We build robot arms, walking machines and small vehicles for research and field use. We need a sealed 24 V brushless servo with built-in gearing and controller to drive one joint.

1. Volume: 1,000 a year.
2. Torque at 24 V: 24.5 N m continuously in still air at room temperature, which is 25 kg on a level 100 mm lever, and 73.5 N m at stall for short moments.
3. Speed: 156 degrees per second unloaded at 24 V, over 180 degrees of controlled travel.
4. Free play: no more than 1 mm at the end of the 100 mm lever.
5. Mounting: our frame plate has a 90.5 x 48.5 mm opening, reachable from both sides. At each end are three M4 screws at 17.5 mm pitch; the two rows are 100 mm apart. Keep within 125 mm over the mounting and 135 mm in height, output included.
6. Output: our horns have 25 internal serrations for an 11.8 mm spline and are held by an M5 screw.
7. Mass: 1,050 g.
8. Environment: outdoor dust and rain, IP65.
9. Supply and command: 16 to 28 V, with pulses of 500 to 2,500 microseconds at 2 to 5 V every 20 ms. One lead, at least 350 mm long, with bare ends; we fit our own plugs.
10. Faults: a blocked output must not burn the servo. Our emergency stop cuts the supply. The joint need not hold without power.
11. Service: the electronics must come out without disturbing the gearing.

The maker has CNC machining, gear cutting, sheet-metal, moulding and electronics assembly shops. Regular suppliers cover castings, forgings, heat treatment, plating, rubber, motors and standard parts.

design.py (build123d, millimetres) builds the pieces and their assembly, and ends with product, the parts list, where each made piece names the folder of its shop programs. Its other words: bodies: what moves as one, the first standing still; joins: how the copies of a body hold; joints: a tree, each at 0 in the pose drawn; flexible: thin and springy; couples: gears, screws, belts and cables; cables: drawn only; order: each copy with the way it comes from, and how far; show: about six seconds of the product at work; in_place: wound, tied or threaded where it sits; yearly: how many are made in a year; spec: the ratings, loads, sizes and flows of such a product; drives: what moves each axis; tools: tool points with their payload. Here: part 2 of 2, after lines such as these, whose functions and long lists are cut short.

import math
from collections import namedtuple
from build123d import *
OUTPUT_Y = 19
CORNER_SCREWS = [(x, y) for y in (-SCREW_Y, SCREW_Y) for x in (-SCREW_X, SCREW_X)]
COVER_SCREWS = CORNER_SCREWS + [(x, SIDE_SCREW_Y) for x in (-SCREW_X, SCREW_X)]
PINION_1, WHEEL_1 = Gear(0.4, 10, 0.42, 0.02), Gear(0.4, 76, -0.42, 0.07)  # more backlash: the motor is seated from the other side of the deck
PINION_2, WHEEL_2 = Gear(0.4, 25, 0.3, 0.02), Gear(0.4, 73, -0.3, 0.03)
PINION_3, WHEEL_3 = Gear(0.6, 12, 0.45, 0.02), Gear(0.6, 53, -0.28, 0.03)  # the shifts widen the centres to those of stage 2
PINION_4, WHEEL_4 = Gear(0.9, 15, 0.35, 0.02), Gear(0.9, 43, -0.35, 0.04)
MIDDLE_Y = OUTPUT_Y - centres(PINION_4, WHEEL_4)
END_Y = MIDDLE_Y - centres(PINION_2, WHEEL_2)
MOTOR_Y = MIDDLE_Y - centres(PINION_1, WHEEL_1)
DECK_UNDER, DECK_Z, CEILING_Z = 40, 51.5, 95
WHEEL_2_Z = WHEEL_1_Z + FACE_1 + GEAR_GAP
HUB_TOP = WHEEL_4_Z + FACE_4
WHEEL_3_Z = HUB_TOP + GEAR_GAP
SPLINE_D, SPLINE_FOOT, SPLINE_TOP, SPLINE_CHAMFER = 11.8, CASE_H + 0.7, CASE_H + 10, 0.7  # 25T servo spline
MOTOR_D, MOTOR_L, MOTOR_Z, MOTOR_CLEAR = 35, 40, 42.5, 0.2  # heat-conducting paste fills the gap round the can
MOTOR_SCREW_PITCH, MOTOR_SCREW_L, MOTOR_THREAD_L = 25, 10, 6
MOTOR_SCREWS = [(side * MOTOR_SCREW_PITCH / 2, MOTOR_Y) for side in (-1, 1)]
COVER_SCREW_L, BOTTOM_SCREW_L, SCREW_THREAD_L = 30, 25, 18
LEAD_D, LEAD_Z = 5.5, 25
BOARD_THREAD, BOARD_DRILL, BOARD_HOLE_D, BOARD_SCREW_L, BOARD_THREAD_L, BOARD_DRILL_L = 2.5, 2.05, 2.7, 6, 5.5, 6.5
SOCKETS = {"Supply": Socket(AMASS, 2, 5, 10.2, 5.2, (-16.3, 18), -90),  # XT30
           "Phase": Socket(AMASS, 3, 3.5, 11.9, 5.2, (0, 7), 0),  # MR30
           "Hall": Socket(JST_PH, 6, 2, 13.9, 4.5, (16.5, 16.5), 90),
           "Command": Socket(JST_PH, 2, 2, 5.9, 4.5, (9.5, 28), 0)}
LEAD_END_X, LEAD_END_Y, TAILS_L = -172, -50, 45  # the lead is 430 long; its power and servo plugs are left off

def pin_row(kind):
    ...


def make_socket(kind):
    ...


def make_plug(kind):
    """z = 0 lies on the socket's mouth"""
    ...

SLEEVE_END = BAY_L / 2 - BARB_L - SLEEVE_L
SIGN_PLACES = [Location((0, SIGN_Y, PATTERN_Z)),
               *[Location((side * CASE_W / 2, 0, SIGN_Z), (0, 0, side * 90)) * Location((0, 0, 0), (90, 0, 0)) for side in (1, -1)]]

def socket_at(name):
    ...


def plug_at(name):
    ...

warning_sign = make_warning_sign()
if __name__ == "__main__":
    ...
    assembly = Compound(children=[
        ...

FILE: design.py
        socket_at("Phase") * make_socket(SOCKETS["Phase"]),  # Phase socket-1
        plug_at("Phase") * make_plug(SOCKETS["Phase"]),  # Phase plug-1
        socket_at("Hall") * make_socket(SOCKETS["Hall"]),  # Hall socket-1
        plug_at("Hall") * make_plug(SOCKETS["Hall"]),  # Hall plug-1
        socket_at("Command") * make_socket(SOCKETS["Command"]),  # Command socket-1
        plug_at("Command") * make_plug(SOCKETS["Command"]),  # Command plug-1
        *[place * warning_sign for place in SIGN_PLACES],  # Warning sign
    ])


# ---------------------------------------------------------------- product

def made(folder, material, finish):
    return {"folder": folder, "material": material, "finish": finish}


def bought(name, material, finish, grams):
    return {"bought": name, "material": material, "finish": finish, "grams": grams}


def copies(name, first, last):
    return [f"{name}-{k}" for k in range(first, last + 1)]


def put(names, way, travel):
    return {"put": [names] if isinstance(names, str) else names, "from": way, "travel": travel}


def hinge(name, y, z, **more):
    return {"name": name, "type": "hinge", "on": "case", "moves": name, "at": [0, y, z], "axis": [0, 0, 1], **more}


def wire(d, finish, *points):
    return {"d": d, "finish": finish, "through": [["case", list(at), list(way)] for at, way in points]}


def sealing_screw(length):
    return f"socket head sealing screw M3 x {length}, stainless, with a captive NBR O-ring"


def case_screw(length, grams):
    return {**bought(sealing_screw(length), "stainless steel 304", "blackened steel", grams),
            "threads": [{"male": True, "d": 3, "pitch": 0.5, "from": [0, 0, SCREW_THREAD_L - length], "to": [0, 0, -length]}]}


def terminals(name):
    """Where the wires enter a plug, pole by pole."""
    kind = SOCKETS[name]
    return [tuple(round(c, 2) for c in (plug_at(name) * Pos(x, y, kind.style.plug_h)).position) for x, y in pin_row(kind)]


def motor_side(x):
    return x, MOTOR_Y + math.sqrt((MOTOR_D / 2) ** 2 - x ** 2), MOTOR_LEADS_Z


ALLOY, GEAR_STEEL, INSERT_STEEL, BLACK = "aluminium 6061-T6", "case-hardening steel 16MnCr5", "alloy steel 42CrMo4", "black anodised aluminium"
BUSH_STRIP = "mild steel strip with sintered bronze and PTFE lining"
MOTOR = "brushless motor 35 x 40, 24 V, 8000 rpm, 0.0286 N m/A, 1.04 ohm, class F, hollow shaft, Hall sensors and a 10k thermistor in the winding"
ABOVE, BELOW, BEHIND, AHEAD, LEFT, RIGHT = [0, 0, 1], [0, 0, -1], [0, 1, 0], [0, -1, 0], [-1, 0, 0], [1, 0, 0]
MOTOR_LEADS_Z, JACKET_END = MOTOR_Z - MOTOR_L + 4, SLEEVE_END - 1
PLUS_PIN, MINUS_PIN = terminals("Supply")

product = {
    "name": "Brushless servo, 24 V, 750 kgf cm",
    "yearly": 1000,
    "pieces": {
        "Middle case": made("middle_case", ALLOY, BLACK),
        "Gear cover": made("gear_cover", ALLOY, BLACK),
        "Bottom cover": made("bottom_cover", ALLOY, BLACK),
        "Output shaft": made("output_shaft", "case-hardening steel 18CrNiMo7-6", "nickel"),
        "Fourth pinion": made("fourth_pinion", GEAR_STEEL, "steel"),
        "Third wheel": made("third_wheel", GEAR_STEEL, "steel"),
        "Third pinion": made("third_pinion", GEAR_STEEL, "steel"),
        "Second wheel": made("second_wheel", GEAR_STEEL, "steel"),
        "Second pinion": made("second_pinion", GEAR_STEEL, "steel"),
        "First wheel": made("first_wheel", GEAR_STEEL, "steel"),
        "Motor pinion": made("motor_pinion", GEAR_STEEL, "steel"),
        "Middle insert": made("middle_insert", INSERT_STEEL, "steel"),
        "Cover insert": made("cover_insert", INSERT_STEEL, "steel"),
        "Magnet holder": made("magnet_holder", "brass C360", "brass"),
        "Main board": made("main_board", "FR4", "green plastic"),
        "Thermal pad": made("thermal_pad", "silicone", "#8fa3d0 rubber"),  # ceramic-filled gap filler, 3 W/m K
        "Grommet": made("grommet", "rubber NBR", "black rubber"),
        "Motor": {**bought(MOTOR, "steel, copper", "bright steel", 138),
                  "threads": [{"male": False, "d": 3, "pitch": 0.5, "from": [x, 0, 0], "to": [x, 0, -MOTOR_THREAD_L]} for x, _ in MOTOR_SCREWS]},
        "Motor rotor": bought(MOTOR, "steel, neodymium", "bright steel", 49),
        "Bearing inner ring": {"bought": "BEARING 6201", "grams": 11},
        "Bearing outer ring": {"bought": "BEARING 6201", "grams": 26},
        "Middle pin": bought("hardened dowel pin 7 m6 x 60, steel", "hardened steel, 60 HRC", "ground steel", 18),
        "Post bush": bought("wrapped composite bush 4 x 5.5 x 4", BUSH_STRIP, "tin-plated steel", 0.34),
        "Cover bush": bought("wrapped composite bush 6 x 8 x 6", BUSH_STRIP, "tin-plated steel", 0.99),
        "Cover dowel": bought("hardened dowel pin 3 m6 x 20, steel, ISO 8734", "hardened steel, 60 HRC", "ground steel", 1.1),
        "Dowel": bought("hardened dowel pin 2 m6 x 8, steel, ISO 8734", "hardened steel, 60 HRC", "ground steel", 0.2),
        "Middle shim": bought("shim ring 7 x 13 x 0.5, steel, DIN 988", "steel strip, cold rolled", "steel", 0.37),
        "End shim": bought("shim ring 4 x 8 x 0.5, steel, DIN 988", "steel strip, cold rolled", "steel", 0.15),
        "Cover shim": bought("shim ring 6 x 12 x 0.5, steel, DIN 988", "steel strip, cold rolled", "steel", 0.33),
        "Magnet": {"bought": "MAGNET 6x2.5"},  # magnetised across its diameter; a grade for 150 C
        # Seals and grommet are of a low-temperature NBR
        "Shaft seal": bought("rotary shaft seal 12 x 18 x 3, NBR", "rubber NBR", "black rubber", 1),
        "Case seal": bought("O-ring 76 x 1, NBR 70", "rubber NBR", "black rubber", 0.25),
        # All screws go in with removable threadlocker
        "Cover screw": case_screw(COVER_SCREW_L, 1.9),
        "Screw seal": bought(sealing_screw(COVER_SCREW_L), "rubber NBR", "black rubber", 0.004),
        "Bottom screw": case_screw(BOTTOM_SCREW_L, 1.6),
        "Bottom screw seal": bought(sealing_screw(BOTTOM_SCREW_L), "rubber NBR", "black rubber", 0.004),
        "Motor screw": {"bought": f"ISO4762 M3x{MOTOR_SCREW_L}"},
        "Board screw": {"bought": f"ISO7045 M{BOARD_THREAD}x{BOARD_SCREW_L}"},
        "Cable tie": {**bought("cable tie 2.5 x 100, nylon, 80 N", "pa66", "natural white nylon", 0.3), "flexible": True},
        "Warning sign": bought("hot-surface warning sign, ISO 7010 W017, 14 mm, self-adhesive polyester", "polyester", "yellow plastic", 0.02),
        "Supply socket": bought("XT30 board socket, 2 poles, 15 A, 30 A peak", "nylon, gilt brass", "yellow plastic", 0.9),
        "Supply plug": bought("XT30 cable plug, 2 poles, 15 A, 30 A peak", "nylon, gilt brass", "yellow plastic", 0.9),
        "Phase socket": bought("MR30 board socket, 3 poles, 15 A, 30 A peak", "nylon, gilt brass", "yellow plastic", 1.2),
        "Phase plug": bought("MR30 cable plug, 3 poles, 15 A, 30 A peak", "nylon, gilt brass", "yellow plastic", 1.2),
        **{f"{name} {half}": bought(f"JST PH {half}, {SOCKETS[name].poles} poles, 2 A", "nylon, tinned bronze", "white plastic", grams)
           for name, grams in (("Hall", 0.4), ("Command", 0.15)) for half in ("socket", "plug")},
    },
    "bodies": {
        "case": ["Middle case-1"],
        "output": ["Output shaft-1", "Bearing inner ring-1", "Bearing inner ring-2", "Magnet holder-1", "Magnet-1"],
        "third gear": ["Fourth pinion-1", "Third wheel-1"],
        "second gear": ["Third pinion-1", "Second wheel-1"],
        "first gear": ["Second pinion-1", "First wheel-1"],
        "rotor": ["Motor rotor-1", "Motor pinion-1"],
    },
    "joins": [
        ["Motor pinion-1", "Motor rotor-1", "press"],
        ["First wheel-1", "Second pinion-1", "press"],
        ["Second wheel-1", "Third pinion-1", "press"],
        ["Third wheel-1", "Fourth pinion-1", "press"],
        *[[inner, "Output shaft-1", "press"] for inner in copies("Bearing inner ring", 1, 2)],
        *[[part, "Middle case-1", "press"] for part in ["Bearing outer ring-1", "Middle insert-1", "Post bush-1", *copies("Cover dowel", 1, 2), *copies("Dowel", 1, 2)]],
        ["Middle pin-1", "Middle insert-1", "press"],
        *[[part, "Gear cover-1", "press"] for part in ["Cover insert-1", "Cover bush-1", "Shaft seal-1"]],
        ["Magnet holder-1", "Output shaft-1", "glue"],
        ["Magnet-1", "Magnet holder-1", "glue"],
        ["Grommet-1", "Middle case-1", "snap"],
        ["Cable tie-1", "Grommet-1", "tie"],
        ["Warning sign-1", "Gear cover-1", "glue"],
        *[[sign, "Middle case-1", "glue"] for sign in copies("Warning sign", 2, 3)],
        *[[f"{name} socket-1", "Main board-1", "solder"] for name in SOCKETS],
        # The plugs hold by the friction of their contacts and pull out by hand
        *[[f"{name} plug-1", f"{name} socket-1", "press"] for name in SOCKETS],
    ],
    "joints": [
        hinge("output", OUTPUT_Y, CEILING_Z, range=[-90, 90]),  # set by the controller; there is no hard stop
        hinge("third gear", MIDDLE_Y, WHEEL_3_Z),
        hinge("second gear", END_Y, HUB_TOP),
        hinge("first gear", MIDDLE_Y, WHEEL_2_Z),
        hinge("rotor", MOTOR_Y, MOTOR_Z),
    ],
    "couples": [  # 43/15 x 53/12 x 73/25 x 76/10 = 280.98
        {"follows": "third gear", "drive": "output", "ratio": -WHEEL_4.teeth / PINION_4.teeth, "between": ["Fourth pinion-1", "Output shaft-1"]},
        {"follows": "second gear", "drive": "third gear", "ratio": -WHEEL_3.teeth / PINION_3.teeth, "between": ["Third pinion-1", "Third wheel-1"]},
        {"follows": "first gear", "drive": "second gear", "ratio": -WHEEL_2.teeth / PINION_2.teeth, "between": ["Second pinion-1", "Second wheel-1"]},
        {"follows": "rotor", "drive": "first gear", "ratio": -WHEEL_1.teeth / PINION_1.teeth, "between": ["Motor pinion-1", "First wheel-1"]},
    ],
    # Speed: 8000 rpm / 281 = 28.5 rpm without drag; the controller keeps it to 26. Stall: 24 V / 1.04 ohm = 23 A gives 0.66 N m, enough for 73.5 N m down to an efficiency of 0.40;
    #   the controller's current limit is set on the test stand so that the output stops there (11.6 A at 0.79).
    #   From 130 C in the winding, or 90 C on the board, their thermistors turn the current down, and a blocked output is cut back to the rated current after 2 s.
    "drives": [{"joint": "output", "by": ["Motor-1", "Motor rotor-1"], "rated": 24.5, "peak": 73.5, "speed": 156, "brake": False}],
    "tools": [{"on": "Output shaft-1", "at": [0, OUTPUT_Y, SPLINE_TOP], "payload_kg": 25}],  # the 25 kg hang on the user's lever of 100, not on the spline itself
    # Rails: 24 V (16 to 28) from the lead's 1 mm2 cores, 3.9 A rated and 11.6 A at most by the controller's limit, through the supply plug and a 20 A fuse to the bridge;
    #   12 V, 35 mA, from a regulator behind a resistor and a 27 V Zener diode, for the gate drivers and the next rail; 3.3 V, 30 mA, from a regulator on 12 V, for the controller and the sensors.
    # Motor: six 60 V MOSFETs and three half-bridge gate drivers, by the three phase wires and the phase plug; the controller limits the current by a 2 milliohm shunt.
    # Braking: over 30 V on the rail the controller shorts the winding through the three lower MOSFETs, so the energy stays in the motor; the clamp takes only spikes.
    # Hall sensors and the winding's thermistor: 3.3 V and four controller inputs, by the Hall lead. Output encoder: on the board, under the magnet, by I2C.
    # Command pulse: one controller input with a pull-down, by the lead's thin pair. There is no brake, fan or stop input: the machine's stop button cuts the 24 V.
    "cables": [
        wire(LEAD_D, "#bcbcc0 plastic", ((0, JACKET_END, LEAD_Z), BEHIND), ((0, 58, LEAD_Z), BEHIND), ((-30, 88, 36), (-1, 0.15, 0.38)),
             ((-83, 92, 46), LEFT), ((-139, 88, 36), (-1, -0.1, -0.33)),
             ((-200, 72, 10), (-0.7, -0.6, -0.35)), ((-216, 15, LEAD_D / 2), (0.3, -1, 0)), ((LEAD_END_X, LEAD_END_Y, LEAD_D / 2), AHEAD)),
        *[wire(d, colour, ((LEAD_END_X + x, LEAD_END_Y, z), AHEAD), ((LEAD_END_X + 6 * x, LEAD_END_Y - TAILS_L, d / 2), AHEAD))
          for d, colour, x, z in ((2, "red plastic", -1.2, LEAD_D / 2), (2, "black plastic", 1.2, LEAD_D / 2), (1.2, "white plastic", 0, 1.1))],
        # Inside, the wires hang in short bows under the board, clear of the seam
        wire(2, "red plastic", ((1.2, JACKET_END, LEAD_Z), AHEAD), ((1.5, 27, 18.5), BELOW), ((2, 26.7, 15.5), (0.1, -0.1, -1)), ((9, 23.7, 8.5), (1, -0.4, 0)), (PLUS_PIN, ABOVE)),
        wire(2, "black plastic", ((-1.2, JACKET_END, LEAD_Z), AHEAD), ((-1.2, 26.5, 18.5), (0, -0.1, -1)), ((-0.5, 25, 14), (0.2, -0.3, -1)), ((8, 19.8, 7.5), (1, -0.55, 0)), (MINUS_PIN, ABOVE)),
        *[wire(1.8, colour, (motor_side(x), BEHIND), ((x, y - 7, MOTOR_LEADS_Z), BEHIND), ((x, y, MOTOR_LEADS_Z + 7), ABOVE), ((x, y, z), ABOVE))
          for (x, y, z), colour in zip(terminals("Phase"), ("blue plastic", "yellow plastic", "green plastic"))],
        # The command pair and the six wires of the Hall lead are each drawn as one strand
        wire(1.2, "white plastic", ((0, JACKET_END, LEAD_Z - 1.8), AHEAD), ((-1, 29.5, 19), (-0.1, 0, -1)), ((-5.5, 29, 14.5), LEFT), ((-9.5, 28.5, 19), ABOVE), (terminals("Command")[0], ABOVE)),
        wire(2.4, "grey plastic", (motor_side(-9), BEHIND), ((-14, 6, MOTOR_LEADS_Z), (-0.3, 1, 0)), ((-16, 15.5, 16), ABOVE), (terminals("Hall")[2], ABOVE)),
    ],
    "order": [
        {"put": ["Middle case-1"]},
        put(["Middle insert-1", "Post bush-1", *copies("Cover dowel", 1, 2)], ABOVE, 50),
        put(copies("Dowel", 1, 2), BELOW, 15),
        put(["Bearing outer ring-1", "Bearing inner ring-1"], ABOVE, 60),
        put("Middle pin-1", ABOVE, 55),
        {"group": "motor", "steps": [{"put": ["Motor-1", "Motor rotor-1"]}, put("Motor pinion-1", ABOVE, 15)]},  # pressed with the shaft's far end on an anvil, which spares the motor's bearings
        put("@motor", BELOW, 50),  # with heat-conducting paste on its can
        put(copies("Motor screw", 1, 2), ABOVE, 70),
        put(["Middle shim-1", "End shim-1"], ABOVE, 60),
        {"group": "first gear", "steps": [{"put": ["Second pinion-1"]}, put("First wheel-1", BELOW, 10)]},
        put("@first gear", ABOVE, 60),
        {"group": "second gear", "steps": [{"put": ["Second wheel-1"]}, put("Third pinion-1", ABOVE, 25)]},
        put("@second gear", ABOVE, 55),
        put("Middle shim-2", ABOVE, 50),
        put("Output shaft-1", ABOVE, 70),
        {"group": "third gear", "steps": [{"put": ["Fourth pinion-1"]}, put("Third wheel-1", ABOVE, 20)]},
        put("@third gear", ABOVE, 65),
        put(["Middle shim-3", "Cover shim-1", "Case seal-1"], ABOVE, 45),
        put(["Bearing outer ring-2", "Bearing inner ring-2"], ABOVE, 30),
        {"group": "gear cover", "steps": [{"put": ["Gear cover-1"]}, put(["Cover insert-1", "Cover bush-1", "Shaft seal-1"], BELOW, 35)]},
        put("@gear cover", ABOVE, 45),  # a film sleeve on the spline guards the seal's lip
        *[put([f"Cover screw-{k}", f"Screw seal-{k}"], ABOVE, 40) for k in range(1, len(COVER_SCREWS) + 1)],
        {"group": "magnet", "steps": [{"put": ["Magnet holder-1"]}, put("Magnet-1", BELOW, 10)]},
        put("@magnet", BELOW, 50),
        put("Thermal pad-1", BELOW, 40),
        {"group": "controller", "steps": [{"put": ["Main board-1"]}, put([f"{name} socket-1" for name in SOCKETS], BELOW, 10)]},
        put("@controller", BELOW, 40),
        put(copies("Board screw", 1, 4), BELOW, 40),
        put("Grommet-1", BEHIND, 25),  # the lead is fed through it from inside, and the tie drawn tight on its sleeve
        {"put": ["Cable tie-1"], "in_place": "tied"},
        put([f"{name} plug-1" for name in SOCKETS], BELOW, 30),  # straight into the open case
        {"group": "bottom", "steps": [{"put": ["Bottom cover-1"]}, put("Case seal-2", ABOVE, 10)]},
        put("@bottom", BELOW, 30),
        *[put([f"Bottom screw-{k}", f"Bottom screw seal-{k}"], BELOW, 30) for k in range(1, len(CORNER_SCREWS) + 1)],
        put("Warning sign-1", ABOVE, 20),
        put("Warning sign-2", RIGHT, 20),
        put("Warning sign-3", LEFT, 20),
    ],
    "show": [{"move": {"output": 90}, "seconds": 1.2}, {"move": {"output": -90}, "seconds": 2}, {"move": {"output": 45}, "seconds": 1.6}, {"move": {"output": 0}, "seconds": 1}],
    "spec": {"grams": 1050, "volts": 24, "ip": 65, "loads": [{"joint": "output", "newton_metres": 24.5}]},
}
